Hello,

We sell hi-fi separates to people who keep large cassette collections, and we need a stereo cassette deck that records and plays. We plan on 10,000 a year at a works cost of no more than 240 euros.

The deck stands on a shelf or hangs by its front alone in a JIS C 6010 rack. That rack has a 480 mm wide front, 450 mm clear between the posts, and holes 465 mm apart across and 50 mm apart in height for M5 or M6 screws. The deck gets one 100 mm space. It may be 430 mm deep when closed, controls included, and weigh 8 kg. Other units sit directly above and below it, and rooms reach 35 °C.

One touch must make it ready to take or return a cassette within 4 seconds. Whatever comes out or goes in under power may not push a finger with more than 15 N, and must carry a resting hand of 20 N. Keys should need less than 3 N.

Cassettes follow IEC 60094-7, with the tape at 47.6 mm/s within 1%. The deck must find the gaps between tracks while winding, and pause cleanly. If the mains fails during play, the tape must be released. We want 2,000 hours of play without replacing drive parts.

Users set the left and right recording levels separately while watching them. We need two microphone sockets and one headphone socket (6.35 mm) in front, phono line sockets behind, and our four-pin remote socket.

Supply is 230 V, 50 Hz, at most 40 W in steady use, earthed, to IEC 62368-1. Decks travel by parcel carrier, so nothing inside may shift.

Our works makes hi-fi cases and fittings. It has no welding, and its moulds open in one straight line, without side slides.

Regards,
Product management

The designer's answer:

**What the rack, the stack and the cassette fix**

The rack sets the worst static load. At the 8 kg limit, with the centre of mass about 170 mm behind the ears, the moment is 78 N × 170 mm = 13.3 N m. Shared by two ears over slots 50 mm apart, each lower slot pulls with 133 N, as the posts stand behind the ears. Units above and below rule out loading or cooling through the top.

**Getting a cassette in from the front**

1. *The cassette lies flat in a drawer.* Upright behind a door, the transport would be too tall: from the front edge of the head carrier to the back of the cassette is 99 mm, which leaves nothing of the 100 mm space for a case.

2. *The whole transport rides in the drawer.* With a fixed transport, the cassette would also have to drop 7.5 mm over the spindles, which needs a second mechanism. Moving the transport instead takes a 5 mm flexible cable and the heads' six thin leads, which swing between two clips.

3. *The stroke is 130 mm.* The cassette's rear edge lies 125 mm behind the panel face, so it comes out 5 mm clear. A fixed M4 screw in a slot of the drawer frame stops both ends.

4. *The rails are 300 mm long.* The open drawer keeps 162 mm in them, with 0.3 mm of play a side. A 20 N hand on the face, 157 mm ahead of the rails, puts 20 × (157 + 162) / 162 = 39 N on their front ends.

**Power without pinched fingers**

5. *A small gear motor drives a rack through an 18-tooth, module 1 pinion.* One turn moves the drawer 56.5 mm, so 60 rpm opens it in 2.3 s.

6. *The pinion slips on its hub.* At stall the motor gives 170 N mm, or 19 N at the 9 mm pitch radius, which breaks the 15 N limit. A 35 N spring squeezes the pinion's web: 35 N × 0.2 × 4.5 mm × 2 faces = 63 N mm, about 7 N at the drawer. The friction of 0.2 is assumed. End switches trip 2.3 mm early, and the clutch absorbs the run into the stop.

**Steady tape with no belt to age**

7. *The motor sits on the capstan's own axis.* A belt would allow a motor at the side, but rubber ages and works against the 2,000 hours. A flat stator on the drawer floor turns a magnet in the 46 mm flywheel. The capstan is 2.97 mm thick: π × 2.97 × 306 / 60 = 47.6 mm/s. A servo holds the speed by the stator's speed pickup.

8. *Each reel has its own motor*, 42.5 mm apart, and a sprung bar brakes both in stop.

**Play, pause and a power cut**

9. *A solenoid pulls the head base directly through 5 mm.* A cam gear tripped by the flywheel would need a smaller solenoid but more moulded parts and adjustment; the cost aim decides against it. In play the solenoid holds 5.0 N of return spring and 4.3 N of pinch force. If power fails, the spring draws heads and roller off the tape.

10. *The base is one moulding in PBT-GF30*, with head posts, spring cradle and fork. Stamped steel would need these as added pieces. Two gussets behind the fork take the plunger's blow.

11. *A small push solenoid stops the base at 3.5 mm for search and pause.* The head touches the tape to hear the gaps, while the roller stays 0.5 mm off the capstan.

**Case, heat and mains**

12. *The chassis is one folded tray of 1.21 mm galvanised steel*, with drawn collars and clinch nuts for threads. Separate walls would need welding or more screws. The cover is 0.91 mm painted steel and the front panel 6.35 mm aluminium.

13. *The rack ears are 3 mm aluminium angles.* The lower slot's pull on a 14.5 mm lever, over half the ear's height, gives 133 × 14.5 / (36 × 3² / 6) = 36 MPa. The leg is weaker at its screw hole: 133 × 16 / (21.5 × 3² / 6) = 66 MPa, of about 170 MPa at yield.

14. *Air leaves through 54 slots in each side of the cover.* The regulators sit on a finned sink outside the rear panel. The chassis sides stop below the slots, except beside the transformer, where the left wall stays high.

15. *Mains and low-voltage wires have separate saddles*, and insulating boots cover the switch and fuse tags. The transformer is rated 35 VA; both pull solenoids hold on reduced power to stay cooler, the head solenoid on a regulated 0.7 A and the brake solenoid on 9 V.

**Hands on the front**

16. *Keys rest on 2.6 N tactile switches.* Mechanical levers would have to work the transport by finger force.

17. *Two concentric knobs set left and right level*, beside the meter.

**How the pieces are made at 10,000 a year**

- Chassis, cover, drawer frame, mechanism plate, pinch arm: stamped and folded, one thickness each.
- Ears, rails, heat sink: sawn from extrusions, drilled or milled, anodised.
- Front panel: sawn from flat extrusion and milled, with 1.7 mm window corners for the cutter and blind M3 threads from behind.
- Function panel, tray, keys, gears, spindles, head base: moulded with draft and a straight opening. The rack is cored to 1.6 mm walls with cross ribs, so it shrinks straight.
- Level knobs, flywheel and capstan bearing: turned. Capstan: turned, hardened and ground.
- Motors, solenoids, heads, switches, sockets, meter and transformer: bought.

**Order of assembly**

1. Fit nuts, standoffs, saddles and feet to the chassis.
2. Fit switch, level control, sockets and meter, then the front panel and knobs.
3. Fit heat sink, regulators, rear sockets, rails, transformer and main board.
4. Build the transport on its plate.
5. Build the face with its key board, and the tray with its selectors.
6. Join these on the drawer frame, slide it in from the front, and fit the stop screw from below.
7. Fit drawer drive and end switches, wire up, and set speed, azimuth, bias and levels.
8. Fit cover and ears; test insulation and functions, then pin the drawer with the transit screw.

**Check against the brief**

- Rack and size: sizes met. 480 mm over the ears, 442 mm of 450 over the ear screws behind them, 80 mm of 100 high, 385 mm of 430 deep; open-ended slots take screws 465 mm apart. The hanging load on the ear screws and chassis is to be tested.
- Mass: estimated 6.7 kg; to be weighed.
- Ready in 4 s: 2.3 s at rated speed, perhaps 3 s loaded; to be tested.
- Finger force: about 7 N; to be tested, as it depends on friction.
- Resting hand: the frame sees about 10 MPa at the rails' front ends and 18 MPa where its front turns up; face screws and tipping are to be tested.
- Keys: 2.6 N nominal; the switches' tolerance is to be tested, and the order must cap their force below 3 N.
- Tape speed: 47.6 mm/s nominal; 0.01 mm on the capstan shifts it 0.34%. To be tested.
- Cassettes to IEC 60094-7: reels 42.5 mm apart, 0.4 mm of room on each side; fit to be tested.
- Recording and playing: not shown; the boards' circuits aren't in the model yet and must be designed.
- Gap search and pause: the roller clears by 0.5 mm; to be tested once the controller's firmware is written. There the plunger stands 1.5 mm short of its seat against 4.6 N of spring; the supplier's curve must show that 0.7 A holds it, or the current must rise.
- Release on power failure, and 2,000 hours: to be tested.
- Heat at 35 °C, and IEC 62368-1: to be tested. The cord's earth wire is screwed to the chassis.
- 40 W: about 26 W estimated in play, with 8 W of it in a hot head coil; to be tested. The head solenoid's pull-in raises that to about 50 W for 0.1 s; the limit is for steady use.
- Controls and sockets: met, with two level knobs, meter, two microphone sockets, headphone socket and four-pin remote socket in front, four phono sockets behind. The buyer must confirm the remote's plug.
- Parcel carriage: a transit screw pins the drawer to the floor; to be tested.
- Works limits: met; nothing is welded and no mould needs a side slide.
- Cost: not costed, so the 240 euros aren't shown; a priced parts list is needed before release. The folded chassis, direct-pulled head base and many-function mouldings serve it.

Weak spot: with a warm coil on low mains, the head solenoid has an estimated 6.4 N against 5.4 N at full stroke. Its coned plunger buys that margin at the price of holding force. The supplier's curves must confirm it, and the hold too. On 7 V, by the square of the voltage, 25 N at 12 V would fall to 8.5 N against 9.3 N, and less in a hot coil; friction can't be counted on for the rest. So the control board regulates the current, which heat in the coil then can't lower: 0.7 A of the 1 A that the coil takes at 12 V leaves 25 × 0.7² = 12.3 N. The coil turns 0.7² × 12 Ω = 5.9 W into heat when cold and 7.7 W at 100 °C, against 12 W at its full 12 V. Its temperature after long play in a 35 °C room is to be tested before release, and must stay within the coil's rating. The brake solenoid holds 2.0 N of return spring. On 6 V its 8 N at 12 V would fall to just 2.0 N, and less in a warm coil, so it holds on 9 V: 8 × (9 / 12)² = 4.5 N cold and 2.6 N at 100 °C. That makes 2.8 W of heat when cold, against 5 W at 12 V; this coil's temperature is to be tested in the same way.

design.py (build123d, millimetres) builds the pieces and their assembly, and ends with product, the parts list, where each made piece names the folder of its shop programs. Part 1 of 3:

FILE: design.py
"""Stereo cassette deck whose transport rides in a motor-driven drawer."""
import math
from collections import namedtuple
from build123d import *

# Case
WIDTH, DEPTH, BOTTOM, TOP = 430, 350, 8, 80
MID = (BOTTOM + TOP) / 2
T, COVER_T, PANEL_T = 1.21, 0.91, 6.35
DIMPLE_D, DIMPLE_H, M4_HOLE = 11, 2.5, 4.5
SIDE = WIDTH / 2 - COVER_T - DIMPLE_H  # outer faces of the chassis
COVER_TOP, REAR = TOP - 3, DEPTH - 2 * COVER_T - 0.1
FLOOR, WALL = BOTTOM + T, PANEL_T + T  # inner faces of its floor and front walls
COLLAR, CLINCH_HOLE = 1.2, 5.4  # height of a drawn M3 collar; hole of an M4 clinch nut
VENT, VENT_PITCH, VENT_COUNT, VENT_CENTRE = (20, 1.8), (25.3, 3.6), (9, 6), (208, 62.4)
COVER_SCREW, STEP = (324, 27), (130, 140)
SIDE_WALL, BAFFLE = 48, (180, 270)  # the side walls stay under the vents, except beside the transformer
EAR_SCREWS = [(20, MID - 18), (20, MID + 18)]
EAR_OUT, EAR_T, EAR_LEG, EAR_LEG_H, EAR_BACK = 25, 3, 28, 52, 3
EAR_NOTCH, EAR_NOTCH_R = EAR_BACK + EAR_T + 0.5, 3
EAR_SLOT_X, EAR_SLOT_Z, EAR_SLOT_W = 15.5, 25, 6.6  # takes the screws of a JIS C 6010 rack, 465 across and 50 apart
FEET = [(x, y) for x in (-170, 170) for y in (28, 310)]

# Front panel, as (x, z)
POWER, RING_D, RING_LIP, POWER_D, POWER_BAR = (-165.5, MID), 27.5, 4.1, 17, 5.6
POWER_LAMP = (POWER[0], MID + 11.2)
RING_RELIEF = (29.5, 1.5)  # a step behind the panel clears the stub of the ring's gate
REMOTE, REMOTE_HOLE = (-189.5, 20), 13
LEVEL, LEVEL_HOLE, LEVEL_CHAMFER = (156.5, MID), 30.5, 2
TICKS, TICK_R, TICK_W, TICK_DEEP = range(-60, 241, 30), (18.5, 20), 0.8, 0.2
JACKS, JACK_HOLE = [(188, 39.5 + 19 * i) for i in (1, 0, -1)], 11
METER, METER_WINDOW, METER_MASK, METER_DROP, BEZEL_DEEP = (83, MID), (92, 36), (82, 26), 2.5, 7
METER_KEYS, METER_LAMP = [(x, 16.5) for x in (88.5, 110, 127)], (77, 16.5)
BUTTON_D, BUTTON_HOLE, PIPE_D, PANEL_THREAD = 5.4, 6.2, 3, 4.6
SKIRT, SKIRT_Y, SKIRT_BORE, TIP_BORE = 0.7, 2.6, (7.6, 4.2), (4, 2.5)  # skirts keep the keys captive; bores behind the panel
CORNER = 1.7  # inside corners of the windows
PANEL_SCREWS = [(x, z) for x, low in ((-202, 30), (-147, 16.5), (30, 16.5), (202, 30)) for z in (low, 70.5)]
METER_EARS = [(a, b) for a in (-52.5, 52.5) for b in (-12, 12)]
METER_POSTS = [(x, 16.5) for x in (69, 99, 138)]
BUSH_D, BUSH_PEG, JACK_NECK, REMOTE_NECK = 10, 9, 9, 11
REAR_KNOB, FRONT_KNOB, CHAMFER = (29, 9.5, 8), (26, 11.5, 6), 0.5  # diameter, length, bore
FRONT_BORE, MARK_W, MARK_DEEP, MARK_FROM = 8.5, 0.8, 0.4, 9
REAR_KNOB_Y, FRONT_KNOB_Y, REAR_GRUB, FRONT_GRUB = 2.5, -7.5, 6, 4

# Drawer face, as (x, z)
DRAWER_X, DRAWER_W, DRAWER_TOP, GAP = -59, 160, 70.5, 0.3
FACE_DEEP, FACE_WALL, LEDGE, LEDGE_OUT = 20, 2, (31, 16, 13), 3
FACE_GAP, LEAD_IN = 0.6, (4, 12)  # twice the drawer's play at each side; length and angle of the taper that enters first
WINDOW, WINDOW_SIZE = (-69, 57.2), (104, 16.4)
KEY_Z, KEY, PLAY_KEY, OPEN_KEY = 23.5, (11, 5.6), (16.5, 5.6), (11.5, 11.5)
KEYS = [(x, KEY_Z) for x in (-114, -75.5, -58.5, -36, -19, -2)]
PLAY, OPEN = (-95, KEY_Z), (-2.5, 58)
BUTTONS, SLIDE, SLIDE_SLOT = [(x, 37.7) for x in (-115, -73, -56)], (-93.5, 37.3), (10, 4)
DRAWER_KEYS = KEYS + [PLAY, OPEN] + BUTTONS
POST_H, BOARD_T, TACT_H, STEM_D, SOCKET, KEY_TRAVEL = 6, 1.6, 9.5, 3.5, 3, 0.25
BOARD_Y = PANEL_T + POST_H  # face of both key boards
CAP_Y, SLIDE_KNOB_Y = BOARD_Y - TACT_H + SOCKET, BOARD_Y - 8.5 + SOCKET  # backs of the keys and of the slide knob
KEY_BOARD, KEY_BOARD_SIZE = (DRAWER_X, 42), (134, 51)
KEY_BOARD_SCREWS = [(-121, 31), (-85, 31), (-47, 31), (-10, 31), (-104, 44), (-11, 46)]
DIGITS, SIGNS = [(x, WINDOW[1]) for x in (-108, -100, -92, -76)], [(x, WINDOW[1]) for x in (-58.5, -39)]  # counter and lamps behind the window
METER_BOARD, METER_BOARD_SIZE = (103.5, 16.9), (78, 13)
FLANGE_Y, FACE_SCREWS = 18, [(u, z) for u in (-72, 72) for z in (38, 55)]

# Drawer and its drive; u is measured from the drawer's middle
STROKE, FRAME_Z, FRAME_U, LIP_Z, LIP_U, FRAME_END = 130, 13.5, 63, 22, 78, 316
FRAME_TOP, CABLE_HOLE = FRAME_Z + T, (36, 23)
DRIVE_Y, RAIL_L, RAIL_U, RAIL_TOP = 174, 300, 72.5, 27
RAIL_TOP_U, RAIL_TOP_T, RAIL_FOOT_U, RAIL_FOOT_T, RAIL_HOLE = 85, 4, 93, 3, 4  # the wide holes set the drawer's play
RAIL_SCREWS, BRACKET_SCREWS = (-120, 0, 120), (-12, 12)
SWITCH_U, SWITCH_Y, SWITCH_PITCH, SWITCH_TILT = 84.7, 127.4, 9.5, math.radians(15)  # the end switches trip 2.3 mm early; the motor runs on to the stop, where the clutch slips
MODULE, TEETH, RACK_L, RACK_W, RACK_U, RACK_PITCH_H = 1, 18, 150, 7.5, 68.25, 10
RACK_Y, RACK_SCREWS = DRIVE_Y - 10, (8, 75, 142)
RACK_WALL, RACK_WEB, RACK_CELL = 1.6, 0.9, 6.5  # a thin web under the teeth and cross ribs let the rack shrink straight
DRIVE_Z, BRACKET_U = LIP_Z + T + RACK_PITCH_H + MODULE * TEETH / 2 + GAP, 73.2  # the mesh leaves the drawer its play
STOP_Y, DRIVE_TURN = 170, math.degrees(STROKE / (MODULE * TEETH / 2))
PINION_Z, PINION_W, PINION_WEB, HUB_D, HUB_SEAT, CLUTCH_WASHER, CLUTCH_L = 3.2, 6, 2, 6, 6.8, 1.6, 7  # the clutch slips at about 65 N mm, 7 N at the drawer
HUB_L = PINION_W + CLUTCH_WASHER + CLUTCH_L
TRANSIT, PARKED = (-30, STOP_Y), (-180, 120)  # the transit screw pins the shut drawer through the floor; in use it is parked
CONTROL, CONTROL_SIZE, CONTROL_POST = (0, 238), (116, 128), 8
CONTROL_SCREWS = [(a, b) for a in (-53, 53) for b in (-59, 59)]
DRAWER_CLIP, CASE_CLIP, CLIP_POST, CLIP_POST_D = (-45, 308), (42, 243), 30, 7.1  # the drawer's cables swing between two clips, as far apart when it is open as when it is shut
LINK_D, LINK_R, LINK_LOOP = 5, 19, (-73, 254)  # the drawer's many-core cable, its bend radius, and the outer corner of its loop
CLIP_D, CLIP_T, CLIP_OFF, GROMMET_HOLE, HEAD_CABLE = 8, 1.2, 11, 8, (-46, 42)

# Transport, for the compact cassette of IEC 60094-7
HUB_Y, HUB_PITCH, CASSETTE_W, CASSETTE_FRONT, CASSETTE_BACK, TAPE_Z = 96, 42.5, 100.4, 35, 29, 60
REELS, REEL_SCREW = [(-HUB_PITCH / 2, HUB_Y), (HUB_PITCH / 2, HUB_Y)], 8.5
CAPSTAN, GUIDE_PINS = (24, HUB_Y - 31), [(u, HUB_Y - 26.5) for u in (-14, 14)]
PLATE_POST, POST_U, PEG_D = 30, 55, 3
PLATE_POSTS, TRAY_SCREWS, TRAY_PEGS = ([(u, y) for u in (-POST_U, POST_U) for y in rows] for rows in ((78, 140), (66, 118), (92,)))
PLATE_Z = FRAME_Z + PLATE_POST
PLATE_TOP = PLATE_Z + T
CAPSTAN_Z, CAPSTAN_L, JOURNAL_D, SEAT_D, SEAT_L, POINT, DOME = 15.5, 48, 2.97, 3.02, 12.5, 0.6, 2.5  # 306 rpm gives 47.6 mm/s
FLYWHEEL_Z, FLYWHEEL_D, FLYWHEEL_H, MAGNET, RECESS_D, RECESS = 19, 46, 9, (40, 18, 3), 40.1, 2.2
BEARING_HEX, BEARING_D, BEARING_UP, BEARING_DOWN, BEARING_PITCH, BORE = 12.7, 9, 7, 15, 0.75, 3
BEARING_BORE, BEARING_BUSH = 6, 6  # seat and length of a sintered bush to ISO 2795
STATOR_EAR = 27
Coil = namedtuple("Coil", "u y wide long high steel axis plunger screws pull spring fork")
HEAD_COIL, BRAKE_COIL = Coil(38, 140, 28, 39, 24, 1.6, 13.1, 10, 20, 5, 10, 12), Coil(0, 139, 16, 30, 14, 1.2, 7.9, 5.5, 15, 2.5, 13, 10)
COILS = HEAD_COIL, BRAKE_COIL  # they pull in on the whole supply, then hold on 0.7 A and on 9 V, cooled by the plate
POLE_TIP, POLE_ANGLE = 0.3, 60  # the plungers end in a blunt cone, which pulls from full stroke with a warm coil on low mains
GUSSET, GUSSET_H = 3, 9  # two ribs behind the head base's fork take the plunger's blow
LIMITER, LIMITER_AXIS, LIMITER_PIN, LIMITER_PUSH, LIMITER_HOLES = (16.5, 139), 6.3, 3, 4, [(-5, 0), (5, 0)]
CUE = 3.5  # in search and pause the limiter's pin stops the head base here: the head touches the tape, the roller stays off the capstan
SLIDE_T, SHOULDER_D, SHOULDER_H, GUIDE_HEAD, GUIDE_THREAD, RELIEF, SLOT, GUIDE_WASHER = 2, 4, 5.5, (7, 1.5), 6, (2.3, 0.8), 0.8, 0.5
HEAD_GUIDES, BRAKE_GUIDES = [(38, 36), (38, 103), (-30, 36)], [(0, 98), (-12, 118.5), (12, 118.5)]
SNUG, WIDE = 0.25, 0.9  # play of a slot that guides, and of one that only holds down
HEADS_U, HEAD_Y, HEAD_EAR, HEAD_Z, AZIMUTH_L, INSERT = (0, -24), 49.5, 8.5, TAPE_Z - 5.05, 4, (3, 4)
PIVOT, ROLLER, ROLLER_D, ARM_T, ARM_GAP, ARM_WEB = (44, 50), (24, 53), 13, 0.76, 7.6, 45.2
PIVOT_D, PIVOT_L, PIVOT_HEAD, ROLLER_SEAT = 3, 17, (5, 1), 1.98
ARM_Z, SPRING_WALL = TAPE_Z - ARM_GAP / 2 - ARM_T, 32
DRUM_D, DRUM_Z, REEL_SEAT, PAD = 20, PLATE_TOP + SLIDE_T, 6, (8, 3, 1.5)
DRUM_WEB, POST_FLATS, CLAW_Z, CLAW_H, CLAW_D, CLAW_TRAVEL, CAP_PIN = 1.7, 4.6, 8.6, 5, 7.5, 4, (2, 5)
FEELERS, FEELER_Y, FEELER_PIVOT, FEELER_SCREW = (-42, -26), HUB_Y + CASSETTE_BACK, 3, 17.5
LEAF_SCREW, LEAF_W, LEAF_T, LEAF_R, LEAF_HOLE = (-14, 134), 8, 0.38, 1.6, 5
LEAF_LEGS = [(12.5, 180), (16.6, 90), (4.7, 130), (5.2, 65)]  # length and heading of foot, upright, slope and lead-in
TRAY_U, TRAY_Y, TRAY_Z, TRAY_FLOOR, TRAY_WALL = 66, (22, 162.5), (25, 68.5), TAPE_Z - 6.2, 1.8
SELECTOR, SELECTOR_SIZE, SELECTOR_Z, SELECTOR_PLUG = (-14, 31.5), (60, 13), 56.2, (-5.4, 4.4)  # the board under the tray's front
SELECTORS, SELECTOR_SCREWS = [(-10, 0), (10, 0)], [(-26, 0), (26, 0)]  # noise reduction: off, on, on with MPX filter; tape: types I, II, IV
SPRINGS = {"head": (12, 0.6, 3, 22, HEAD_COIL.spring), "return": (7.6, 0.45, 8, 24.5, BRAKE_COIL.spring),  # outside, wire, turns, free and fitted length
           "pinch": (5, 0.5, 10, 18.4, ARM_WEB - SPRING_WALL), "azimuth": (4, 0.5, 3, 5.5, AZIMUTH_L), "clutch": (9, 1, 2, 10.5, CLUTCH_L),
           "guide": (5.6, 0.4, 2.5, 6.8, SHOULDER_H - SLIDE_T - GUIDE_WASHER), "claw": (7.2, 0.25, 3, 10, CLAW_Z - DRUM_WEB)}

# Supply, main board and rear wall
TRANSFORMER, TRANSFORMER_HOLES, EARTH = (-181, 225), 36, (-200, 325)
MAIN, MAIN_SIZE, MAIN_POST = (124, 216), (150, 230), 8
MAIN_SCREWS = [(a, b) for a in (-70, 70) for b in (-110, 0, 110)]
MAINS_LANE, LOW_LANE, REAR_LANE, SADDLE_HOLE = -202.5, -163, 333, 4.8  # mains and low-voltage wires run in saddles of their own
SIDE_SADDLES, REAR_SADDLES = (90, 160, 285), (-140, -60, 20)
CORD, FUSE, PHONO, PHONO_PITCH, PHONO_SCREW = (-190, 45), (-160, 45), (165, 45), 15, 34
SINK, SINK_H, SINK_BASE, FINS, FIN_PITCH, FIN = (70, 40), 52, 4.5, 13, 8, (2.4, 13.5)
SINK_SCREWS, REGULATORS, REGULATOR_Z = (-36, 36), (-12, 12), 6

# Plugs on the boards: x and y of pin 1, whose neighbours follow along x
PIN_PITCH, WIRE_PITCH = 2.5, 3.6
PLUG_PITCH = {"transformer": 3.96, "lamp": 2}  # plugs of other series, so that neither fits the place of another two-pin lead
MAIN_PLUGS = {"transformer": (-50, 106), "panel rail": (-20, 106), "audio rail": (2, 106), "line": (30, 106), "lamp": (-68, 92), "remote": (-68, 78), "link": (-68, 56),
              "drawer motor": (-68, 36), "shut": (-68, 24), "open": (-68, 12), "heads": (-66, -90), "meter keys": (-58, -106), "meter": (-38, -106),
              "level": (-14, -106), "left mic": (14, -106), "right mic": (30, -106), "phones": (46, -106)}
CONTROL_PLUGS = {"keys": (-44, -57), "capstan": (-19, -57), "left reel": (8, -57), "right reel": (25, -57), "head solenoid": (-44, -46), "brake solenoid": (-32, -46),
                 "limiter": (-20, -46), "selectors": (4, -46), "record tab": (24, -46), "cassette": (38, -46), "link": (-24, 56)}
KEY_PLUG, METER_PLUG = (28, -4.5), (9.6, 4.8)

UP, DOWN = (Align.CENTER, Align.CENTER, Align.MIN), (Align.CENTER, Align.CENTER, Align.MAX)
CUT = Mode.SUBTRACT


def facing(y):
    """The plane at this depth, seen from the front: its axes are x and z."""
    return Plane.XZ.offset(-y)


def bent(plane, corners, length, t=T, inside=None):
    """Sheet along the corners of its middle line; the inside radius is one thickness unless it is given."""
    with BuildPart() as strip:
        with BuildSketch(plane):
            with BuildLine():
                FilletPolyline(*corners, radius=(inside or t) + t / 2)
            trace(line_width=t)
        extrude(amount=length / 2, both=True)
    return strip.part


def block(x, y, z, mode=Mode.ADD):
    """A box between three pairs of limits."""
    with Locations((sum(x) / 2, sum(y) / 2, sum(z) / 2)):
        Box(abs(x[1] - x[0]), abs(y[1] - y[0]), abs(z[1] - z[0]), mode=mode)


def holes(plane, points, d, depth):
    """Round holes from a face inward."""
    with Locations(plane), Locations(*points):
        Cylinder(d / 2, depth, align=DOWN, mode=CUT)


def posts(plane, points, d, height, draft=0.5):
    """Round posts that stand on a face; d is measured at their tips."""
    with Locations(plane), Locations(*points):
        if draft:
            Cone(d / 2 + height * math.tan(math.radians(draft)), d / 2, height, align=UP)
        else:
            Cylinder(d / 2, height, align=UP)


def collars(plane, points):
    """Collars drawn out of the sheet and tapped M3, as long in all as a nut."""
    posts(plane, points, 3 + T, COLLAR, draft=0)
    holes(plane.offset(COLLAR), points, 3, COLLAR + T)


def rib(x, y, z, mode=Mode.ADD, draft=0.5):
    """A box that tapers from the first z to the second."""
    with BuildSketch(Plane((sum(x) / 2, sum(y) / 2, z[0]), (1, 0, 0), (0, 0, z[1] - z[0]))) as foot:
        Rectangle(x[1] - x[0], y[1] - y[0])
    extrude(foot.sketch, abs(z[1] - z[0]), taper=draft, mode=mode)


def around(centre, offsets):
    return [(centre[0] + a, centre[1] + b) for a, b in offsets]


def level(z, up=1):
    """The level plane at z, looking up or down, with the product's x and, looking up, its y."""
    return Plane((0, 0, z), (1, 0, 0), (0, 0, up))


def under(points):
    """Points of the plan on a plane that looks down."""
    return [(x, -y) for x, y in points]


def fork_y(coil):
    """Where a slide's fork sits on the plunger of its solenoid."""
    return coil.y - coil.long / 2 - coil.spring - 1


RAIL_HOLES = [(DRAWER_X + s * RAIL_FOOT_U, DRIVE_Y + y) for s in (-1, 1) for y in RAIL_SCREWS]
TRANSFORMER_SCREWS = around(TRANSFORMER, [(0, -TRANSFORMER_HOLES), (0, TRANSFORMER_HOLES)])
STATOR_SCREWS = around(CAPSTAN, [(0, -STATOR_EAR), (0, STATOR_EAR)])
REEL_SCREWS = [(u, y + s * REEL_SCREW) for u, y in REELS for s in (-1, 1)]
SOLENOID_SCREWS = [(c.u, c.y + s * c.screws / 2) for c in COILS for s in (-1, 1)]
FEELER_SCREWS = [(u, FEELER_Y + FEELER_SCREW) for u in FEELERS]
HEAD_SCREWS = [(u + s * HEAD_EAR, HEAD_Y) for u in HEADS_U for s in (-1, 1)]  # the first sets the azimuth
SINK_HOLES = [(x, 0) for x in SINK_SCREWS] + [(x, REGULATOR_Z) for x in REGULATORS]
SWITCH_SCREWS = [(SWITCH_U - k * math.sin(SWITCH_TILT), s * (SWITCH_Y + k * math.cos(SWITCH_TILT))) for s in (-1, 1) for k in (-SWITCH_PITCH / 2, SWITCH_PITCH / 2)]
RAIL_TOP_HOLES = [(RAIL_TOP_U, y) for y in BRACKET_SCREWS] + SWITCH_SCREWS
FLOOR_NUTS = around((DRAWER_X, 0), [(0, STOP_Y), TRANSIT]) + [PARKED]
SADDLES = {**{(x, y): 90 for x in (MAINS_LANE, LOW_LANE) for y in SIDE_SADDLES}, **{(x, REAR_LANE): 0 for x in REAR_SADDLES}}  # with the heading of their wires


# ---- Case

def make_chassis():  # floor, sides, sub-panel and rear panel in one tray
    x, z, high, edge = SIDE - T / 2, BOTTOM + T / 2, COVER_TOP - COVER_T, SIDE - 4
    y0, y1 = PANEL_T + T / 2, REAR - T / 2
    with BuildPart() as chassis:
        add(bent(facing((y0 + y1) / 2), [(-x, high - 2), (-x, z), (x, z), (x, high - 2)], y1 - y0 - 7))
        for s, y in ((-1, (45, BAFFLE[0])), (-1, (BAFFLE[1], DEPTH)), (1, (45, DEPTH))):
            block((s * edge, s * WIDTH), y, (SIDE_WALL, TOP), CUT)
        add(bent(Plane.YZ, [(y0, high), (y0, z), (y1, z), (y1, high)], 2 * edge))
        block((DRAWER_X - DRAWER_W / 2 - 1, DRAWER_X + DRAWER_W / 2 + 1), (0, FACE_DEEP + 2), (0, TOP), CUT)
        front, rear = facing(PANEL_T), facing(REAR - T)
        for points, d in ((PANEL_SCREWS, 3.4), ([POWER, LEVEL], BUSH_D + 0.2), (JACKS, JACK_NECK + 0.2), ([REMOTE], REMOTE_NECK + 0.2),
                          ([(p[0] + BUSH_PEG, p[1]) for p in (POWER, LEVEL)], 2.2), ([POWER_LAMP], 4), (METER_KEYS + [METER_LAMP], 4.5), (METER_POSTS, 4.2)):
            holes(front, points, d, T)
        with BuildSketch(front):
            with Locations(METER):
                RectangleRounded(*METER_WINDOW, 1)
        extrude(amount=-T, mode=CUT)
        collars(Plane((0, WALL, 0), (-1, 0, 0), (0, 1, 0)), [(-a, b) for a, b in around(METER, METER_EARS)])
        for point, d, flats in ((CORD, 12, 10.8), (FUSE, 12.2, 11.2)):  # the flats keep the strain relief bushing and the fuse holder from turning
            with BuildSketch(rear), Locations(point):
                Circle(d / 2)
                Rectangle(d + 2, flats, mode=Mode.INTERSECT)
            extrude(amount=-T, mode=CUT)
        with BuildSketch(rear), Locations(SINK):
            RectangleRounded(44, 36, 2)
        extrude(amount=-T, mode=CUT)
        holes(rear, around(PHONO, [(PHONO_PITCH * (i - 1.5), 0) for i in range(4)]), 11.5, T)
        holes(rear, around(PHONO, [(-PHONO_SCREW, 0), (PHONO_SCREW, 0)]) + around(SINK, [(a, 0) for a in SINK_SCREWS]), 3.4, T)
        holes(Plane.YZ.offset(SIDE), EAR_SCREWS + [COVER_SCREW], CLINCH_HOLE, 2 * SIDE)
        collars(level(FLOOR), FEET)
        collars(level(BOTTOM, -1), under(RAIL_HOLES))
        for points, d in ((TRANSFORMER_SCREWS + [EARTH] + FLOOR_NUTS, CLINCH_HOLE), (around(MAIN, MAIN_SCREWS), 4.2), ([CASE_CLIP], CLIP_POST_D), (SADDLES, SADDLE_HOLE)):
            holes(level(FLOOR), points, d, T)
    return chassis.part

def make_cover():
    x, z, end = (WIDTH - COVER_T) / 2, COVER_TOP - COVER_T / 2, DEPTH - 3
    with BuildPart() as cover:
        add(bent(facing((PANEL_T + end) / 2), [(-x, BOTTOM), (-x, z), (x, z), (x, BOTTOM)], end - PANEL_T, COVER_T))
        add(bent(Plane.YZ, [(end - 5, z), (DEPTH - COVER_T / 2, z), (DEPTH - COVER_T / 2, COVER_TOP - 9)], WIDTH - 6, COVER_T))  # rear lip
        with BuildSketch(Plane.YZ):
            with Locations(VENT_CENTRE), GridLocations(*VENT_PITCH, *VENT_COUNT):
                SlotOverall(*VENT)
            with Locations((STEP[0], BOTTOM)):
                RectangleRounded(STEP[1], 16, 1)  # the lower edge steps up
        extrude(amount=WIDTH, both=True, mode=CUT)
        for s in (-1, 1):
            inside = Plane((s * (WIDTH / 2 - COVER_T), 0, 0), (0, -s, 0), (-s, 0, 0))
            screws = [(-s * a, b) for a, b in EAR_SCREWS + [COVER_SCREW]]
            posts(inside, screws, DIMPLE_D, DIMPLE_H, draft=45)
            with Locations(inside.offset(-COVER_T)), Locations(*screws):
                Cone(DIMPLE_D / 2 + DIMPLE_H, DIMPLE_D / 2, DIMPLE_H, align=UP, mode=CUT)
            holes(inside.offset(DIMPLE_H), screws, M4_HOLE, COVER_T)
    return cover.part


def make_front_panel():  # face up, at z = 0
    with BuildPart() as panel:
        block((-WIDTH / 2, WIDTH / 2), (BOTTOM, TOP), (-PANEL_T, 0))
        with BuildSketch():
            with Locations((DRAWER_X, DRAWER_TOP / 2)):
                RectangleRounded(DRAWER_W, DRAWER_TOP, CORNER)
            with Locations(METER):
                RectangleRounded(*METER_WINDOW, CORNER)
        extrude(amount=-PANEL_T, mode=CUT)
        for points, d in (([POWER], RING_D), ([REMOTE], REMOTE_HOLE), (JACKS, JACK_HOLE), (METER_KEYS, BUTTON_HOLE), ([METER_LAMP], PIPE_D)):
            holes(Plane.XY, points, d, PANEL_T)
        with Locations(LEVEL):
            CounterSinkHole(LEVEL_HOLE / 2, LEVEL_HOLE / 2 + LEVEL_CHAMFER, counter_sink_angle=90)
        with BuildSketch():
            for angle in TICKS:
                with Locations(Location(LEVEL, angle)), Locations((sum(TICK_R) / 2, 0)):
                    SlotCenterToCenter(TICK_R[1] - TICK_R[0], TICK_W)
        extrude(amount=-TICK_DEEP, mode=CUT)
        for points, size in ((PANEL_SCREWS, (3, PANEL_THREAD)), (METER_KEYS, SKIRT_BORE), (around(METER, METER_EARS), TIP_BORE), ([POWER], RING_RELIEF)):
            holes(level(-PANEL_T, -1), under(points), *size)  # M3, and room for skirts, screw tips and the ring's gate
    return panel.part


def ear_section():
    with BuildSketch() as section:
        Polygon((0, 0), (EAR_T, 0), (EAR_T, EAR_BACK), (EAR_OUT, EAR_BACK), (EAR_OUT, EAR_BACK + EAR_T), (EAR_T, EAR_BACK + EAR_T),
                (EAR_T, EAR_LEG), (0, EAR_LEG), align=None)
        root, *corners = section.vertices().sort_by_distance((EAR_T, EAR_BACK))
        fillet(root, 2.4)
        fillet(section.vertices().filter_by(lambda v: tuple(v) in map(tuple, corners)), 0.5)
    return section.face()


def make_rack_ear():
    with BuildPart() as ear:
        extrude(ear_section(), (TOP - BOTTOM) / 2, both=True)
        with BuildSketch(Plane.XZ), Locations((EAR_SLOT_X + 10, -EAR_SLOT_Z), (EAR_SLOT_X + 10, EAR_SLOT_Z)):
            SlotCenterToCenter(20, EAR_SLOT_W)
        extrude(amount=-EAR_LEG, mode=CUT)
        with BuildSketch(Plane.YZ), Locations(*[(EAR_NOTCH + 20, s * (EAR_LEG_H / 2 + 20)) for s in (-1, 1)]):
            RectangleRounded(40, 40, EAR_NOTCH_R)  # the leg is shorter than the flange
        extrude(amount=EAR_T, mode=CUT)
        holes(Plane.YZ.offset(EAR_T), [(y, z - MID) for y, z in EAR_SCREWS], M4_HOLE, EAR_T)
    return ear.part


def sink_section():
    with BuildSketch() as section:
        Rectangle((FINS - 1) * FIN_PITCH + FIN[0], SINK_BASE, align=(Align.CENTER, Align.MIN))
        with Locations((0, SINK_BASE + FIN[1] / 2)), GridLocations(FIN_PITCH, 0, FINS, 1):
            Rectangle(*FIN)
        fillet(section.vertices(), 0.8)
    return section.face()


def make_heat_sink():
    with BuildPart() as sink:
        extrude(sink_section(), SINK_H / 2, both=True)
        holes(Plane.XZ, SINK_HOLES, 3, SINK_BASE)  # M3
    return sink.part


# ---- Controls: z points out of the front

def level_knob(d, length, bore, deep, grub):
    with BuildPart() as knob:
        Cylinder(d / 2, length, align=UP)
        chamfer(knob.edges().filter_by(GeomType.CIRCLE), CHAMFER)
        Cylinder(bore / 2, deep, align=UP, mode=CUT)
        holes(facing(-d / 2), [(0, grub)], 3, d / 2)  # M3 set screw
        with BuildSketch(level(length)), Locations((0, MARK_FROM + 5)):
            SlotCenterToCenter(10, MARK_W, rotation=90)  # index mark
        extrude(amount=-MARK_DEEP, mode=CUT)
    return knob.part


def make_rear_knob():
    return level_knob(*REAR_KNOB, REAR_KNOB[1], REAR_GRUB)


def make_front_knob():
    return level_knob(*FRONT_KNOB, FRONT_BORE, FRONT_GRUB)


def make_power_knob():
    with BuildPart() as knob:
        Cylinder(POWER_D / 2 + 1.2, 1, align=UP)  # flange, captive behind the ring
        posts(Plane.XY, [(0, 0)], POWER_D - 0.2, 5.6, draft=1)
        with BuildSketch(level(5.6)):
            Circle(POWER_D / 2 - 0.1)
            Rectangle(POWER_BAR, POWER_D, mode=Mode.INTERSECT)
        extrude(amount=11, taper=1)
        Cone(7, 6.9, 3.9, align=UP, mode=CUT)  # hollow, hub, and the socket for the shaft's flats
        posts(level(3.9, -1), [(0, 0)], 8.6, 2.7)
        rib((-1.52, 1.52), (-3.1, 3.1), (1.2, 14.6), CUT)
        for y in (-5.6, 5.6):
            rib((-1.5, 1.5), (y - 1.1, y + 1.1), (3.9, 14.6), CUT)
        block((-0.4, 0.4), (3, POWER_D), (16.3, 16.6), CUT)  # index mark
    return knob.part


def make_power_ring():
    r0, r1 = POWER_D / 2 + 0.4, RING_D / 2 - 0.1
    with BuildPart() as ring:
        with BuildSketch(Plane.XZ):
            Polygon((r0, RING_LIP), (r1 - 1.4, RING_LIP), (r1 - 1.3, 0), (r1, 0), (r1 - 0.06, PANEL_T), (r0 + 0.05, RING_LIP + 1.1), align=None)
        revolve(axis=Axis.Z)
    return ring.part


def make_meter_bezel():
    w, h = METER_WINDOW[0] / 2, METER_WINDOW[1] / 2
    with BuildPart() as bezel:
        Box(METER_WINDOW[0] + 22, METER_WINDOW[1] + 4, 2.5, align=DOWN)  # flange
        rib((-w - 2, w + 2), (-h - 2, h + 2), (-2.5, -BEZEL_DEEP), draft=1)
        rib((-w, w), (-h, h), (0, 1.5 - BEZEL_DEEP), CUT, draft=1)
        with Locations((0, -METER_DROP)):
            Box(*METER_MASK, BEZEL_DEEP, align=DOWN, mode=CUT)
        holes(Plane.XY, METER_EARS, 4.6, 2.5)
    return bezel.part


def key_cap(size, proud):
    """A key on the stem of its switch, captive by a skirt behind the panel; a size of None gives a round one."""
    length = CAP_Y + proud
    with BuildPart() as cap:
        for grow, high in ((0.08, length), (SKIRT, CAP_Y - SKIRT_Y)):
            with BuildSketch():
                RectangleRounded(size[0] + 2 * grow, size[1] + 2 * grow, 0.4) if size else Circle(BUTTON_D / 2 + grow)
            extrude(amount=high, taper=0.6)
        fillet(cap.faces().sort_by(Axis.Z)[-1].edges(), 0.25)
        Cylinder(STEM_D / 2 - 0.03, SOCKET, align=UP, mode=CUT)  # socket and coring
        Cone(1.35, 1.25, length - 1.4, align=UP, mode=CUT)
        if size:
            a, b = size[0] / 2 - 1.1, size[1] / 2 - 1.1
            for x in ((-a, -2.8), (2.8, a)):
                rib(x, (-b, b), (0, length - 1.4), CUT)
            for y in ((-b, -2.8), (2.8, b)) if b > 4 else ():
                rib((-1.7, 1.7), y, (0, length - 1.4), CUT)
    return cap.part


def make_key():
    return key_cap(KEY, LEDGE_OUT)


def make_play_key():
    return key_cap(PLAY_KEY, LEDGE_OUT)


def make_open_key():
    return key_cap(OPEN_KEY, 2)


def make_button():
    return key_cap(None, 2)


def make_slide_knob():
    with BuildPart() as knob:
        rib((-2, 2), (-1.75, 1.75), (0, 8.3))
        rib((-2, 2), (-2 - SKIRT, 2 + SKIRT), (0, SLIDE_KNOB_Y - SKIRT_Y))  # skirt and socket
        Box(1.95, 1.45, SOCKET, align=UP, mode=CUT)
    return knob.part


# ---- Drawer

def face_form(inset):
    """The function panel as a solid, or with an inset the hollow behind it."""
    (top, nose, foot), widest = LEDGE, FACE_DEEP if inset else FACE_DEEP - LEAD_IN[0]
    with BuildPart() as form:
        with BuildSketch(level(-widest)), Locations((DRAWER_X, (BOTTOM + DRAWER_TOP - GAP) / 2)):
            RectangleRounded(DRAWER_W - 2 * FACE_GAP - 2 * inset, DRAWER_TOP - GAP - BOTTOM - 2 * inset, 0.7 if inset else CORNER - GAP)
        extrude(amount=widest + LEDGE_OUT, taper=0.5)
        if not inset:
            extrude(form.faces().sort_by(Axis.Z)[0], LEAD_IN[0], taper=LEAD_IN[1])
        with BuildSketch(Plane.YZ):
            Polygon((0, -FACE_DEEP), (TOP, -FACE_DEEP), (TOP, -inset), (top, -inset), (nose, LEDGE_OUT - inset),
                    (foot + inset + 0.2, LEDGE_OUT - inset), (foot + inset, -inset), (0, -inset), align=None)
        extrude(amount=WIDTH, both=True, mode=Mode.INTERSECT)
    return form.part


def make_function_panel():
    back, bosses = level(-0.3, -1), [(DRAWER_X + u, z) for u, z in FACE_SCREWS]
    with BuildPart() as panel:
        add(face_form(0))
        add(face_form(FACE_WALL), mode=CUT)
        with BuildSketch():
            for points, (w, h) in ((KEYS, KEY), ([PLAY], PLAY_KEY), ([OPEN], OPEN_KEY)):
                with Locations(*points):
                    RectangleRounded(w + 0.8, h + 0.8, 0.6)
            with Locations(*BUTTONS):
                Circle(BUTTON_HOLE / 2)
            with Locations(SLIDE):
                Rectangle(*SLIDE_SLOT)
            with Locations(WINDOW):
                Rectangle(*WINDOW_SIZE)
        extrude(amount=4, both=True, mode=CUT)
        for points, d, pilot, end in ((KEY_BOARD_SCREWS, 4.5, 1.75, BOARD_Y), (bosses, 5.9, 2.3, FLANGE_Y)):
            posts(back, under(points), d, end - 0.3)
            with Locations(level(-end)), Locations(*points):
                Cone(pilot / 2, pilot / 2 - 0.15, end - FACE_WALL, align=UP, mode=CUT)
    return panel.part


def make_window():
    with BuildPart() as window:
        Box(WINDOW_SIZE[0] - 0.2, WINDOW_SIZE[1] - 0.2, FACE_WALL, align=UP)
        Box(WINDOW_SIZE[0] + 4, WINDOW_SIZE[1] + 2, 1.2, align=DOWN)  # glued behind the panel
    return window.part


def make_drawer_frame():
    u, z, lip, start = FRAME_U - T / 2, FRAME_Z + T / 2, LIP_Z + T / 2, FLANGE_Y + 5
    with BuildPart() as frame:
        add(bent(facing((start + FRAME_END) / 2), [(-LIP_U, lip), (-u, lip), (-u, z), (u, z), (u, lip), (LIP_U, lip)], FRAME_END - start))
        add(bent(Plane.YZ, [(FLANGE_Y + T / 2, 30), (FLANGE_Y + T / 2, z), (start + 5, z)], 2 * FRAME_U - 10))
        with BuildSketch(facing(FLANGE_Y)), Locations((0, 40)):
            RectangleRounded(153, 40, 2)
        extrude(amount=-T)
        holes(facing(FLANGE_Y), FACE_SCREWS, 3.8, T)  # wide, to centre the face in its opening
        holes(facing(FLANGE_Y), [CABLE_HOLE], GROMMET_HOLE, T)
        with BuildSketch(level(FRAME_Z)), Locations((0, STOP_Y + STROKE / 2)):
            SlotCenterToCenter(STROKE - 1, 5, rotation=90)  # its ends meet the stop screw
        extrude(amount=T, mode=CUT)
        holes(level(FRAME_TOP), PLATE_POSTS + around(CONTROL, CONTROL_SCREWS), 4.2, T)
        holes(level(FRAME_TOP), [DRAWER_CLIP], CLIP_POST_D, T)
        holes(level(FRAME_TOP), [TRANSIT], M4_HOLE, T)
        holes(level(LIP_Z + T), [(RACK_U, RACK_Y + y) for y in RACK_SCREWS], 2.4, T)
        collars(level(FRAME_Z, -1), under([CAPSTAN] + STATOR_SCREWS))
    return frame.part


def rail_section():
    groove, foot, top = LIP_U + GAP, RAIL_FOOT_U + 4, RAIL_TOP_U + 4
    back = groove + 3
    with BuildSketch() as section:
        Polygon((groove, FLOOR), (foot, FLOOR), (foot, FLOOR + RAIL_FOOT_T), (back, FLOOR + RAIL_FOOT_T), (back, RAIL_TOP - RAIL_TOP_T),
                (top, RAIL_TOP - RAIL_TOP_T), (top, RAIL_TOP), (RAIL_U, RAIL_TOP), (RAIL_U, LIP_Z + T + GAP), (groove, LIP_Z + T + GAP),
                (groove, LIP_Z - 0.05), (RAIL_U, LIP_Z - 0.05), (RAIL_U, LIP_Z - 3), (groove, LIP_Z - 3), align=None)
        fillet(section.vertices(), 0.4)
    return Plane.XZ * section.face()


def make_rail():  # its groove is greased
    with BuildPart() as rail:
        extrude(rail_section(), RAIL_L / 2, both=True)
        holes(level(FLOOR + RAIL_FOOT_T), [(RAIL_FOOT_U, y) for y in RAIL_SCREWS], RAIL_HOLE, RAIL_FOOT_T)
        holes(level(RAIL_TOP), RAIL_TOP_HOLES, 2, RAIL_TOP_T)  # M2
    return rail.part


def make_rack():  # its corners also work the two end switches
    pitch, slope, root, tip = math.pi * MODULE, math.tan(math.radians(20)), RACK_PITCH_H - 1.25 * MODULE, RACK_PITCH_H + MODULE
    half = lambda z: pitch / 4 + 0.04 + (z - RACK_PITCH_H) * slope
    with BuildPart() as rack:
        rib((-RACK_W / 2, RACK_W / 2), (0, RACK_L), (0, tip))
        with BuildSketch(Plane.YZ), Locations(*[(DRIVE_Y - RACK_Y + i * pitch, 0) for i in range(-2, 44)]):
            Polygon((-half(root), root), (half(root), root), (half(tip), tip), (-half(tip), tip), align=None)
        extrude(amount=RACK_W, both=True, mode=CUT)
        rib((-RACK_W / 2 - 1.2, -RACK_W / 2 + 0.2), (0, RACK_L), (0, tip + 1))  # shroud, which keeps pinion and hub on the shaft
        ends, hollow, deep = [-0.8, *RACK_SCREWS, RACK_L + 0.8], (-RACK_W / 2 - 1.2 + RACK_WALL, RACK_W / 2 - RACK_WALL), (0, root - RACK_WEB)
        for a, b in zip(ends, ends[1:]):  # a row of cells between the screws' bosses
            count = round((b - a) / RACK_CELL)
            cell = (b - a - 4.8 + RACK_WALL) / count
            for y in (a + 2.4 + i * cell for i in range(count)):
                rib(hollow, (y, y + cell - RACK_WALL), deep, CUT)
        for y in RACK_SCREWS:
            rib((hollow[0], -2.1), (y - 3, y + 3), deep, CUT)
        with Locations(*[(0, y) for y in RACK_SCREWS]):
            Cone(0.88, 0.8, root - RACK_WEB, align=UP, mode=CUT)
    return rack.part


def d_bore(d, flat, depth):
    """The seat of a motor's D shaft, from z = 0 upward."""
    with BuildSketch() as seat:
        Circle(d / 2)
        with Locations((0, flat)):
            Rectangle(d, d, mode=CUT)
    extrude(seat.sketch, depth, mode=CUT)


def make_pinion():  # its web is squeezed between the hub's flange and a sprung washer
    r = MODULE * TEETH / 2
    base, involute = r * math.cos(math.radians(20)), lambda a: math.tan(a) - a
    half = lambda radius: (math.pi * MODULE / 4 - 0.04) / r + involute(math.acos(base / r)) - involute(math.acos(base / radius))
    flank = [(q * math.cos(half(q)), q * math.sin(half(q))) for q in (base, r + 0.1, r + MODULE)]
    with BuildSketch() as tooth:
        with BuildLine():
            ThreePointArc(*flank)
            Line((r - 2, flank[0][1]), flank[0])
            mirror(about=Plane.XZ)
            for x, y in ((r - 2, flank[0][1]), flank[2]):
                Line((x, y), (x, -y))
        make_face()
    with BuildPart() as pinion:
        with BuildSketch():
            Circle(r - 1.25 * MODULE)
            with PolarLocations(0, TEETH, start_angle=90):
                add(tooth.sketch)
        extrude(amount=PINION_W)
        Cone(6.2, 6.1, PINION_W - PINION_WEB, align=UP, mode=CUT)
        Hole(HUB_D / 2 + 0.1)
    return pinion.part


def make_clutch_hub():
    face = PINION_W - PINION_WEB
    with BuildPart() as hub:
        Cylinder(HUB_D / 2, face, align=UP)
        posts(level(face, -1), [(0, 0)], 11, 1.6, draft=0)
        with Locations(level(face)):
            Cone(HUB_D / 2, HUB_D / 2 - 0.1, HUB_L - face, align=UP)
        d_bore(2.95, 2.45, HUB_SEAT)
        with Locations(level(HUB_L)):
            Cone(0.8, 0.88, HUB_L - HUB_SEAT - 1, align=DOWN, mode=CUT)
    return hub.part


def make_motor_bracket():
    u, z = BRACKET_U + T / 2, RAIL_TOP + T / 2
    with BuildPart() as bracket:
        add(bent(Plane.XZ, [(u, DRIVE_Z + 6), (u, z), (RAIL_TOP_U + 4.5, z)], 33))
        face = Plane.YZ.offset(BRACKET_U + T)
        holes(face, [(0, DRIVE_Z)], 4.2, T)
        holes(face, [(-4.5, DRIVE_Z), (4.5, DRIVE_Z)], 1.8, T)
        holes(level(RAIL_TOP + T), [(RAIL_TOP_U, y) for y in BRACKET_SCREWS], 2.4, T)
    return bracket.part

# ---- Transport

def make_mechanism_plate():
    u, z = 62.6, PLATE_Z + T / 2
    with BuildPart() as plate:
        add(bent(facing(90), [(-u, z - 9), (-u, z), (u, z), (u, z - 9)], 128))
        for points, d in ((REELS, 6.1), (REEL_SCREWS, 2.4), (around(LIMITER, LIMITER_HOLES), 2.2), ([CAPSTAN], BEARING_D + 0.1), (PLATE_POSTS, 3.4),
                          (HEAD_GUIDES + BRAKE_GUIDES, 3.1), (TRAY_PEGS[1:], PEG_D + 0.1), ([HEAD_CABLE], GROMMET_HOLE)):
            holes(level(PLATE_TOP), points, d, T)
        with BuildSketch(level(PLATE_Z)):
            with Locations(TRAY_PEGS[0]):
                SlotCenterToCenter(0.8, PEG_D + 0.1)  # a hole and this slot locate the tray
            with Locations(*SOLENOID_SCREWS):
                SlotCenterToCenter(0.8, 3.4, rotation=90)  # slots, which set the stroke of each slide
            for coil, run in ((HEAD_COIL, HEAD_COIL.pull + GUSSET), (BRAKE_COIL, BRAKE_COIL.pull)):
                with Locations((coil.u, fork_y(coil) + run / 2)):
                    RectangleRounded(coil.fork + 1.5, run + 4.4, 0.7)
        extrude(amount=T, mode=CUT)
        collars(level(PLATE_Z, -1), under(FEELER_SCREWS + TRAY_SCREWS + [LEAF_SCREW]))
    return plate.part


def tray_form(inset):
    """The cassette tray as a solid, or with an inset the hollow under it."""
    (y0, y1), (z0, z1) = TRAY_Y, TRAY_Z
    front, back = HUB_Y - CASSETTE_FRONT - 0.4 - inset, HUB_Y + CASSETTE_BACK + 0.4 + inset
    with BuildPart() as form:
        rib((inset - TRAY_U, TRAY_U - inset), (y0 + inset, y1 - inset), (z0, z1 - inset), draft=0.7)
        rib((-100, 100), (front - 0.2, back + 0.2), (z1 - inset, TRAY_FLOOR - inset), CUT, draft=0.7)
        if inset:
            with Locations(level(TRAY_FLOOR - inset)), Locations(*TRAY_SCREWS):
                Cone(4.8, 4.9, TRAY_FLOOR - inset - PLATE_TOP, align=DOWN, mode=CUT)
        else:
            with Locations(level(TRAY_FLOOR)), Locations(*TRAY_SCREWS):
                Cone(3.2, 3.3, TRAY_FLOOR - PLATE_TOP - TRAY_WALL, align=DOWN, mode=CUT)
    return form.part


def make_cassette_tray():
    front, back, side = HUB_Y - CASSETTE_FRONT, HUB_Y + CASSETTE_BACK, CASSETTE_W / 2 + 0.4
    with BuildPart() as tray:
        add(tray_form(0))
        add(tray_form(TRAY_WALL), mode=CUT)
        rib((-38, 49), (front - 4, front + 0.3), (TRAY_FLOOR - 3, TRAY_Z[1] - TRAY_WALL), CUT)  # heads and roller come through
        for u in FEELERS:
            rib((u - 2.5, u + 2.5), (back - 3, back + 4), (TRAY_FLOOR - 3, TAPE_Z + 4), CUT)
        rib((LEAF_SCREW[0] - LEAF_W / 2 - 1, LEAF_SCREW[0] + LEAF_W / 2 + 1), (back - 3.5, back + 7), (TRAY_FLOOR - 3, TRAY_Z[1] + 1), CUT)
        holes(level(TRAY_Z[1]), [(HEAD_SCREWS[0][0], HEAD_Y + HEAD_COIL.pull - 0.5)], 4.5, TRAY_WALL)  # the azimuth is set through it, in play
        holes(level(TRAY_FLOOR), REELS, 12, TRAY_WALL)  # smaller than the drums, so the spindles are captive
        holes(level(TRAY_FLOOR), [CAPSTAN], 4, TRAY_WALL)
        holes(level(PLATE_TOP + TRAY_WALL), TRAY_SCREWS, 3.4, TRAY_WALL)
        posts(level(TRAY_FLOOR - TRAY_WALL, -1), under(TRAY_PEGS), PEG_D - 0.05, TRAY_FLOOR - TRAY_WALL - PLATE_Z + 0.5)
        ceiling, bosses = TRAY_Z[1] - TRAY_WALL, around(SELECTOR, SELECTOR_SCREWS)
        with BuildSketch(level(ceiling)), Locations(*around(SELECTOR, SELECTORS)):
            Rectangle(*SLIDE_SLOT)
        extrude(amount=TRAY_WALL, mode=CUT)
        posts(level(ceiling, -1), under(bosses), 4.5, ceiling - SELECTOR_Z)
        with Locations(level(SELECTOR_Z)), Locations(*bosses):
            Cone(0.88, 0.75, ceiling - SELECTOR_Z, align=UP, mode=CUT)
        floor = level(TRAY_FLOOR)
        posts(floor, GUIDE_PINS, 3.3, 6.2, draft=1.5)
        posts(floor.offset(6.2), GUIDE_PINS, 1.3, 1, draft=45)
        posts(floor, [(u, y) for u in (-44, 44) for y in (front + 8, back - 5)], 3, 1.9, draft=3)  # the cassette lies on these
        for u in ((side, side + 1.6), (-side - 1.6, -side)):
            rib(u, (front + 14, back - 16), (TRAY_FLOOR, TRAY_FLOOR + 6), draft=2)
    return tray.part


def make_cassette_spring():  # its slope presses the cassette's rear edge down, and the cassette against the guide pins
    corners = [Vector(LEAF_HOLE, LEAF_T / 2)]
    for length, heading in LEAF_LEGS:
        corners.append(corners[-1] + Vector(length, 0).rotate(Axis.Z, heading))
    with BuildPart() as leaf:
        add(bent(Plane.YZ, corners, LEAF_W, LEAF_T, LEAF_R))
        holes(level(LEAF_T), [(0, 0)], 3.4, LEAF_T)
    return leaf.part


def make_reel_spindle():  # brake drum, seat of the claw's spring, and the hexagon on which the claw slides
    r, shoulder, top = DRUM_D / 2, CLAW_Z - CLAW_TRAVEL, CLAW_Z + CLAW_H
    with BuildPart() as spindle:
        with BuildSketch(Plane.XZ):
            Polygon((0, 0), (r, 0), (r, 3), (r - 0.4, 3.4), (r - 1.6, 3.4), (r - 1.7, DRUM_WEB), (3.15, DRUM_WEB), (3.1, shoulder), (0, shoulder), align=None)
        revolve(axis=Axis.Z)
        with BuildSketch(level(shoulder)):
            RegularPolygon(POST_FLATS / 2, 6, major_radius=False)
        extrude(amount=top - shoulder, taper=0.5)
        d_bore(2.95, 2.45, REEL_SEAT)
        holes(level(top), [(0, 0)], CAP_PIN[0] - 0.09, top - REEL_SEAT - 1)
    return spindle.part


def make_reel_claw():  # three pointed ribs drive the six-tooth hub of a cassette; under a tooth they sink, and spring in as the reel turns
    with BuildPart() as claw:
        Cone(CLAW_D / 2, CLAW_D / 2 - 0.05, CLAW_H, align=UP)
        with BuildSketch(), PolarLocations(3.9, 3, start_angle=30):
            Rectangle(2, 1.4)
        extrude(amount=CLAW_H - 1, taper=0.6)
        with BuildSketch(level(CLAW_H - 1)), PolarLocations(3.9, 3, start_angle=30):
            Rectangle(1.9, 1.3)
        extrude(amount=1, taper=28)
        with BuildSketch():
            RegularPolygon(POST_FLATS / 2 + 0.1, 6, major_radius=False)
        extrude(amount=CLAW_H, taper=0.5, mode=CUT)
    return claw.part


def make_reel_cap():  # keeps the claw on and leads the cassette's hub
    with BuildPart() as cap:
        Cylinder(CLAW_D / 2 - 0.05, 2.9, align=UP)
        chamfer(cap.edges().sort_by(Axis.Z)[-1], 1.8)
        Cylinder(CAP_PIN[0] / 2, CAP_PIN[1], align=DOWN)
        chamfer(cap.edges().sort_by(Axis.Z)[0], 0.3)
    return cap.part


def make_capstan():  # its domed end runs on the nylon tip of the thrust screw
    with BuildPart() as capstan:
        Sphere(DOME, align=UP)
        Cylinder(SEAT_D / 2, DOME, align=UP, mode=Mode.INTERSECT)
        posts(level(DOME), [(0, 0)], SEAT_D, SEAT_L - DOME, draft=0)
        posts(level(SEAT_L), [(0, 0)], JOURNAL_D, CAPSTAN_L - SEAT_L, draft=0)
        chamfer(capstan.edges().sort_by(Axis.Z)[-1], POINT)
    return capstan.part


def make_flywheel():
    with BuildPart() as wheel:
        Cylinder(FLYWHEEL_D / 2, FLYWHEEL_H, align=UP)
        chamfer(wheel.edges().filter_by(GeomType.CIRCLE), CHAMFER)
        Cylinder(RECESS_D / 2, RECESS, align=UP, mode=CUT)
        Hole(BORE / 2)
    return wheel.part


def make_capstan_bearing():  # houses two oil-soaked bushes
    with BuildPart() as bearing:
        with BuildSketch():
            RegularPolygon(BEARING_HEX / 2, 6, major_radius=False)
        extrude(amount=-BEARING_DOWN)
        Cylinder(BEARING_D / 2, BEARING_UP, align=UP)  # M9 x 0.75
        chamfer(bearing.edges().sort_by(Axis.Z)[-1], CHAMFER)
        Hole(BEARING_BORE / 2)
    return bearing.part


def fork(coil):
    """A slide's fork, which sits in the neck of its plunger."""
    y, axis, neck = fork_y(coil), -coil.axis - T, coil.plunger / 4 + 0.45
    rib((coil.u - coil.fork / 2, coil.u + coil.fork / 2), (y - 1.05, y + 1.05), (0, axis - coil.plunger / 2 - 0.5))
    rib((coil.u - neck, coil.u + neck), (y - 2, y + 2), (axis - coil.plunger / 2 - 1, axis + neck), CUT)


def slots(coil, guides, plays, spare=0, wall=0):
    """A slide's slots, each with its play, or with a wall the rims round them; all let the plunger bottom."""
    run = coil.pull + 0.8
    with BuildSketch() as plan:
        for (u, v), play in zip(guides, plays):
            with Locations((u, v + (spare - run) / 2)):
                SlotCenterToCenter(run + spare - 0.25, SHOULDER_D + play + 2 * wall, rotation=90)
    return plan.sketch


def make_head_base():  # three sprung washers hold it down on the greased plate; a solenoid pulls it directly, without cam gears
    top, seat, end, tail = level(SLIDE_T), TAPE_Z - PLATE_TOP, fork_y(HEAD_COIL) + GUSSET + 2, LIMITER[1] - LIMITER_PIN / 2 - CUE
    left, right, high = HEAD_COIL.u - 6.3, HEAD_COIL.u + 6.3, HEAD_Z - PLATE_TOP
    with BuildPart() as base:
        with BuildSketch() as plan:
            Polygon((-38, 26), (58, 26), (58, 54), (right, 54), (right, end), (left + 2.6, end), (left + 2.6, tail), (left, tail), (left, 53), (-38, 53), align=None)
            fillet(plan.vertices(), 0.6)
        extrude(amount=SLIDE_T)
        fork(HEAD_COIL)
        extrude(slots(HEAD_COIL, HEAD_GUIDES, (SNUG, SNUG, WIDE)), SLIDE_T, mode=CUT)
        for u, y in ((left + 1.3, tail - 1), (right - 1.3, end - 1)):
            rib((u - 0.6, u + 0.6), (28, y), (SLIDE_T, SLIDE_T + 4))  # they stiffen the arm against the fork's pull
            rib((u - SLIDE_T / 2, u + SLIDE_T / 2), (fork_y(HEAD_COIL), end - 1), (0, -GUSSET_H))
        rib((-37, 57), (42.6, 43.8), (SLIDE_T, SLIDE_T + 4))  # this one crosses them and keeps the base flat
        rib((left + 0.6, left + 2), (tail - 4, tail), (SLIDE_T, LIMITER_AXIS + 2))  # meets the limiter's pin
        posts(top, HEAD_SCREWS[:1], 2 * INSERT[0], high - AZIMUTH_L - SLIDE_T)
        holes(level(high - AZIMUTH_L), HEAD_SCREWS[:1], INSERT[0], INSERT[1] + 0.5)
        posts(top, HEAD_SCREWS[1:2], 5.4, high - 0.5 - SLIDE_T)
        with Locations((*HEAD_SCREWS[1], high - 1)):
            Cylinder(1, 4.8, rotation=(90, 0, 0))  # the ridge on which the head rocks
        posts(top, HEAD_SCREWS[2:], 4.6, high - SLIDE_T)
        with Locations(level(high)), Locations(*HEAD_SCREWS[1:]):
            Cone(0.83, 0.9, high, align=DOWN, mode=CUT)
        posts(top, [PIVOT], 6.6, ARM_Z - 0.05 - PLATE_TOP - SLIDE_T)
        holes(level(ARM_Z - PLATE_TOP), [PIVOT], PIVOT_D - 0.03, ARM_Z - PLATE_TOP)
        posts(top, [(PIVOT[0] + 7.5, ARM_WEB - 2.03)], 4, seat + 2 - SLIDE_T)  # the pinch arm rests against it
        u = ROLLER[0]
        rib((u - 4.5, u + 4.5), (SPRING_WALL - 2.2, SPRING_WALL + 0.1), (SLIDE_T, seat + 3))  # cradle of the pinch spring
        for x, z in (((u - 4.4, u - 2.6), seat + 2.5), ((u + 2.6, u + 4.4), seat + 2.5), ((u - 0.8, u + 0.8), seat - 2.6)):
            rib(x, (SPRING_WALL - 1, SPRING_WALL + 4), (SLIDE_T, z))
    return base.part


def make_brake_bar():  # it swivels on its front guide, so friction presses it harder on the reel that pays out
    y = HUB_Y + DRUM_D / 2 + PAD[2]
    with BuildPart() as bar:
        with BuildSketch() as plan:
            Polygon((-5, 90), (5, 90), (5, y), (27, y), (27, y + 6), (17, 123.2), (-17, 123.2), (-27, y + 6), (-27, y), (-5, y), align=None)
            fillet(plan.vertices(), 0.8)
        extrude(amount=SLIDE_T)
        fork(BRAKE_COIL)
        guides = BRAKE_COIL, BRAKE_GUIDES, (SNUG, WIDE, WIDE), 0.8
        extrude(slots(*guides, wall=1.3), SHOULDER_H - GAP, taper=0.5)  # rims reach up under the screws' heads
        extrude(slots(*guides), SHOULDER_H - GAP, taper=-0.5, mode=CUT)
        for u, _ in REELS:
            block((u - 4.5, u + 4.5), (y, y + 2), (SLIDE_T, SLIDE_T + PAD[1]))
    return bar.part


def make_brake_pad():
    with BuildPart() as pad:
        with BuildSketch():
            RectangleRounded(*PAD[:2], 0.5)
        extrude(amount=PAD[2])
    return pad.part


def make_guide_screw():
    with BuildPart() as screw:
        Cylinder(RELIEF[0] / 2, RELIEF[1], align=DOWN)
        posts(level(-GUIDE_THREAD), [(0, 0)], 3, GUIDE_THREAD - RELIEF[1], draft=0)  # M3
        Cylinder(SHOULDER_D / 2, SHOULDER_H, align=UP)
        posts(level(SHOULDER_H), [(0, 0)], *GUIDE_HEAD, draft=0)
        block((-4, 4), (-SLOT / 2, SLOT / 2), (SHOULDER_H + SLOT, SHOULDER_H + 2), CUT)
    return screw.part
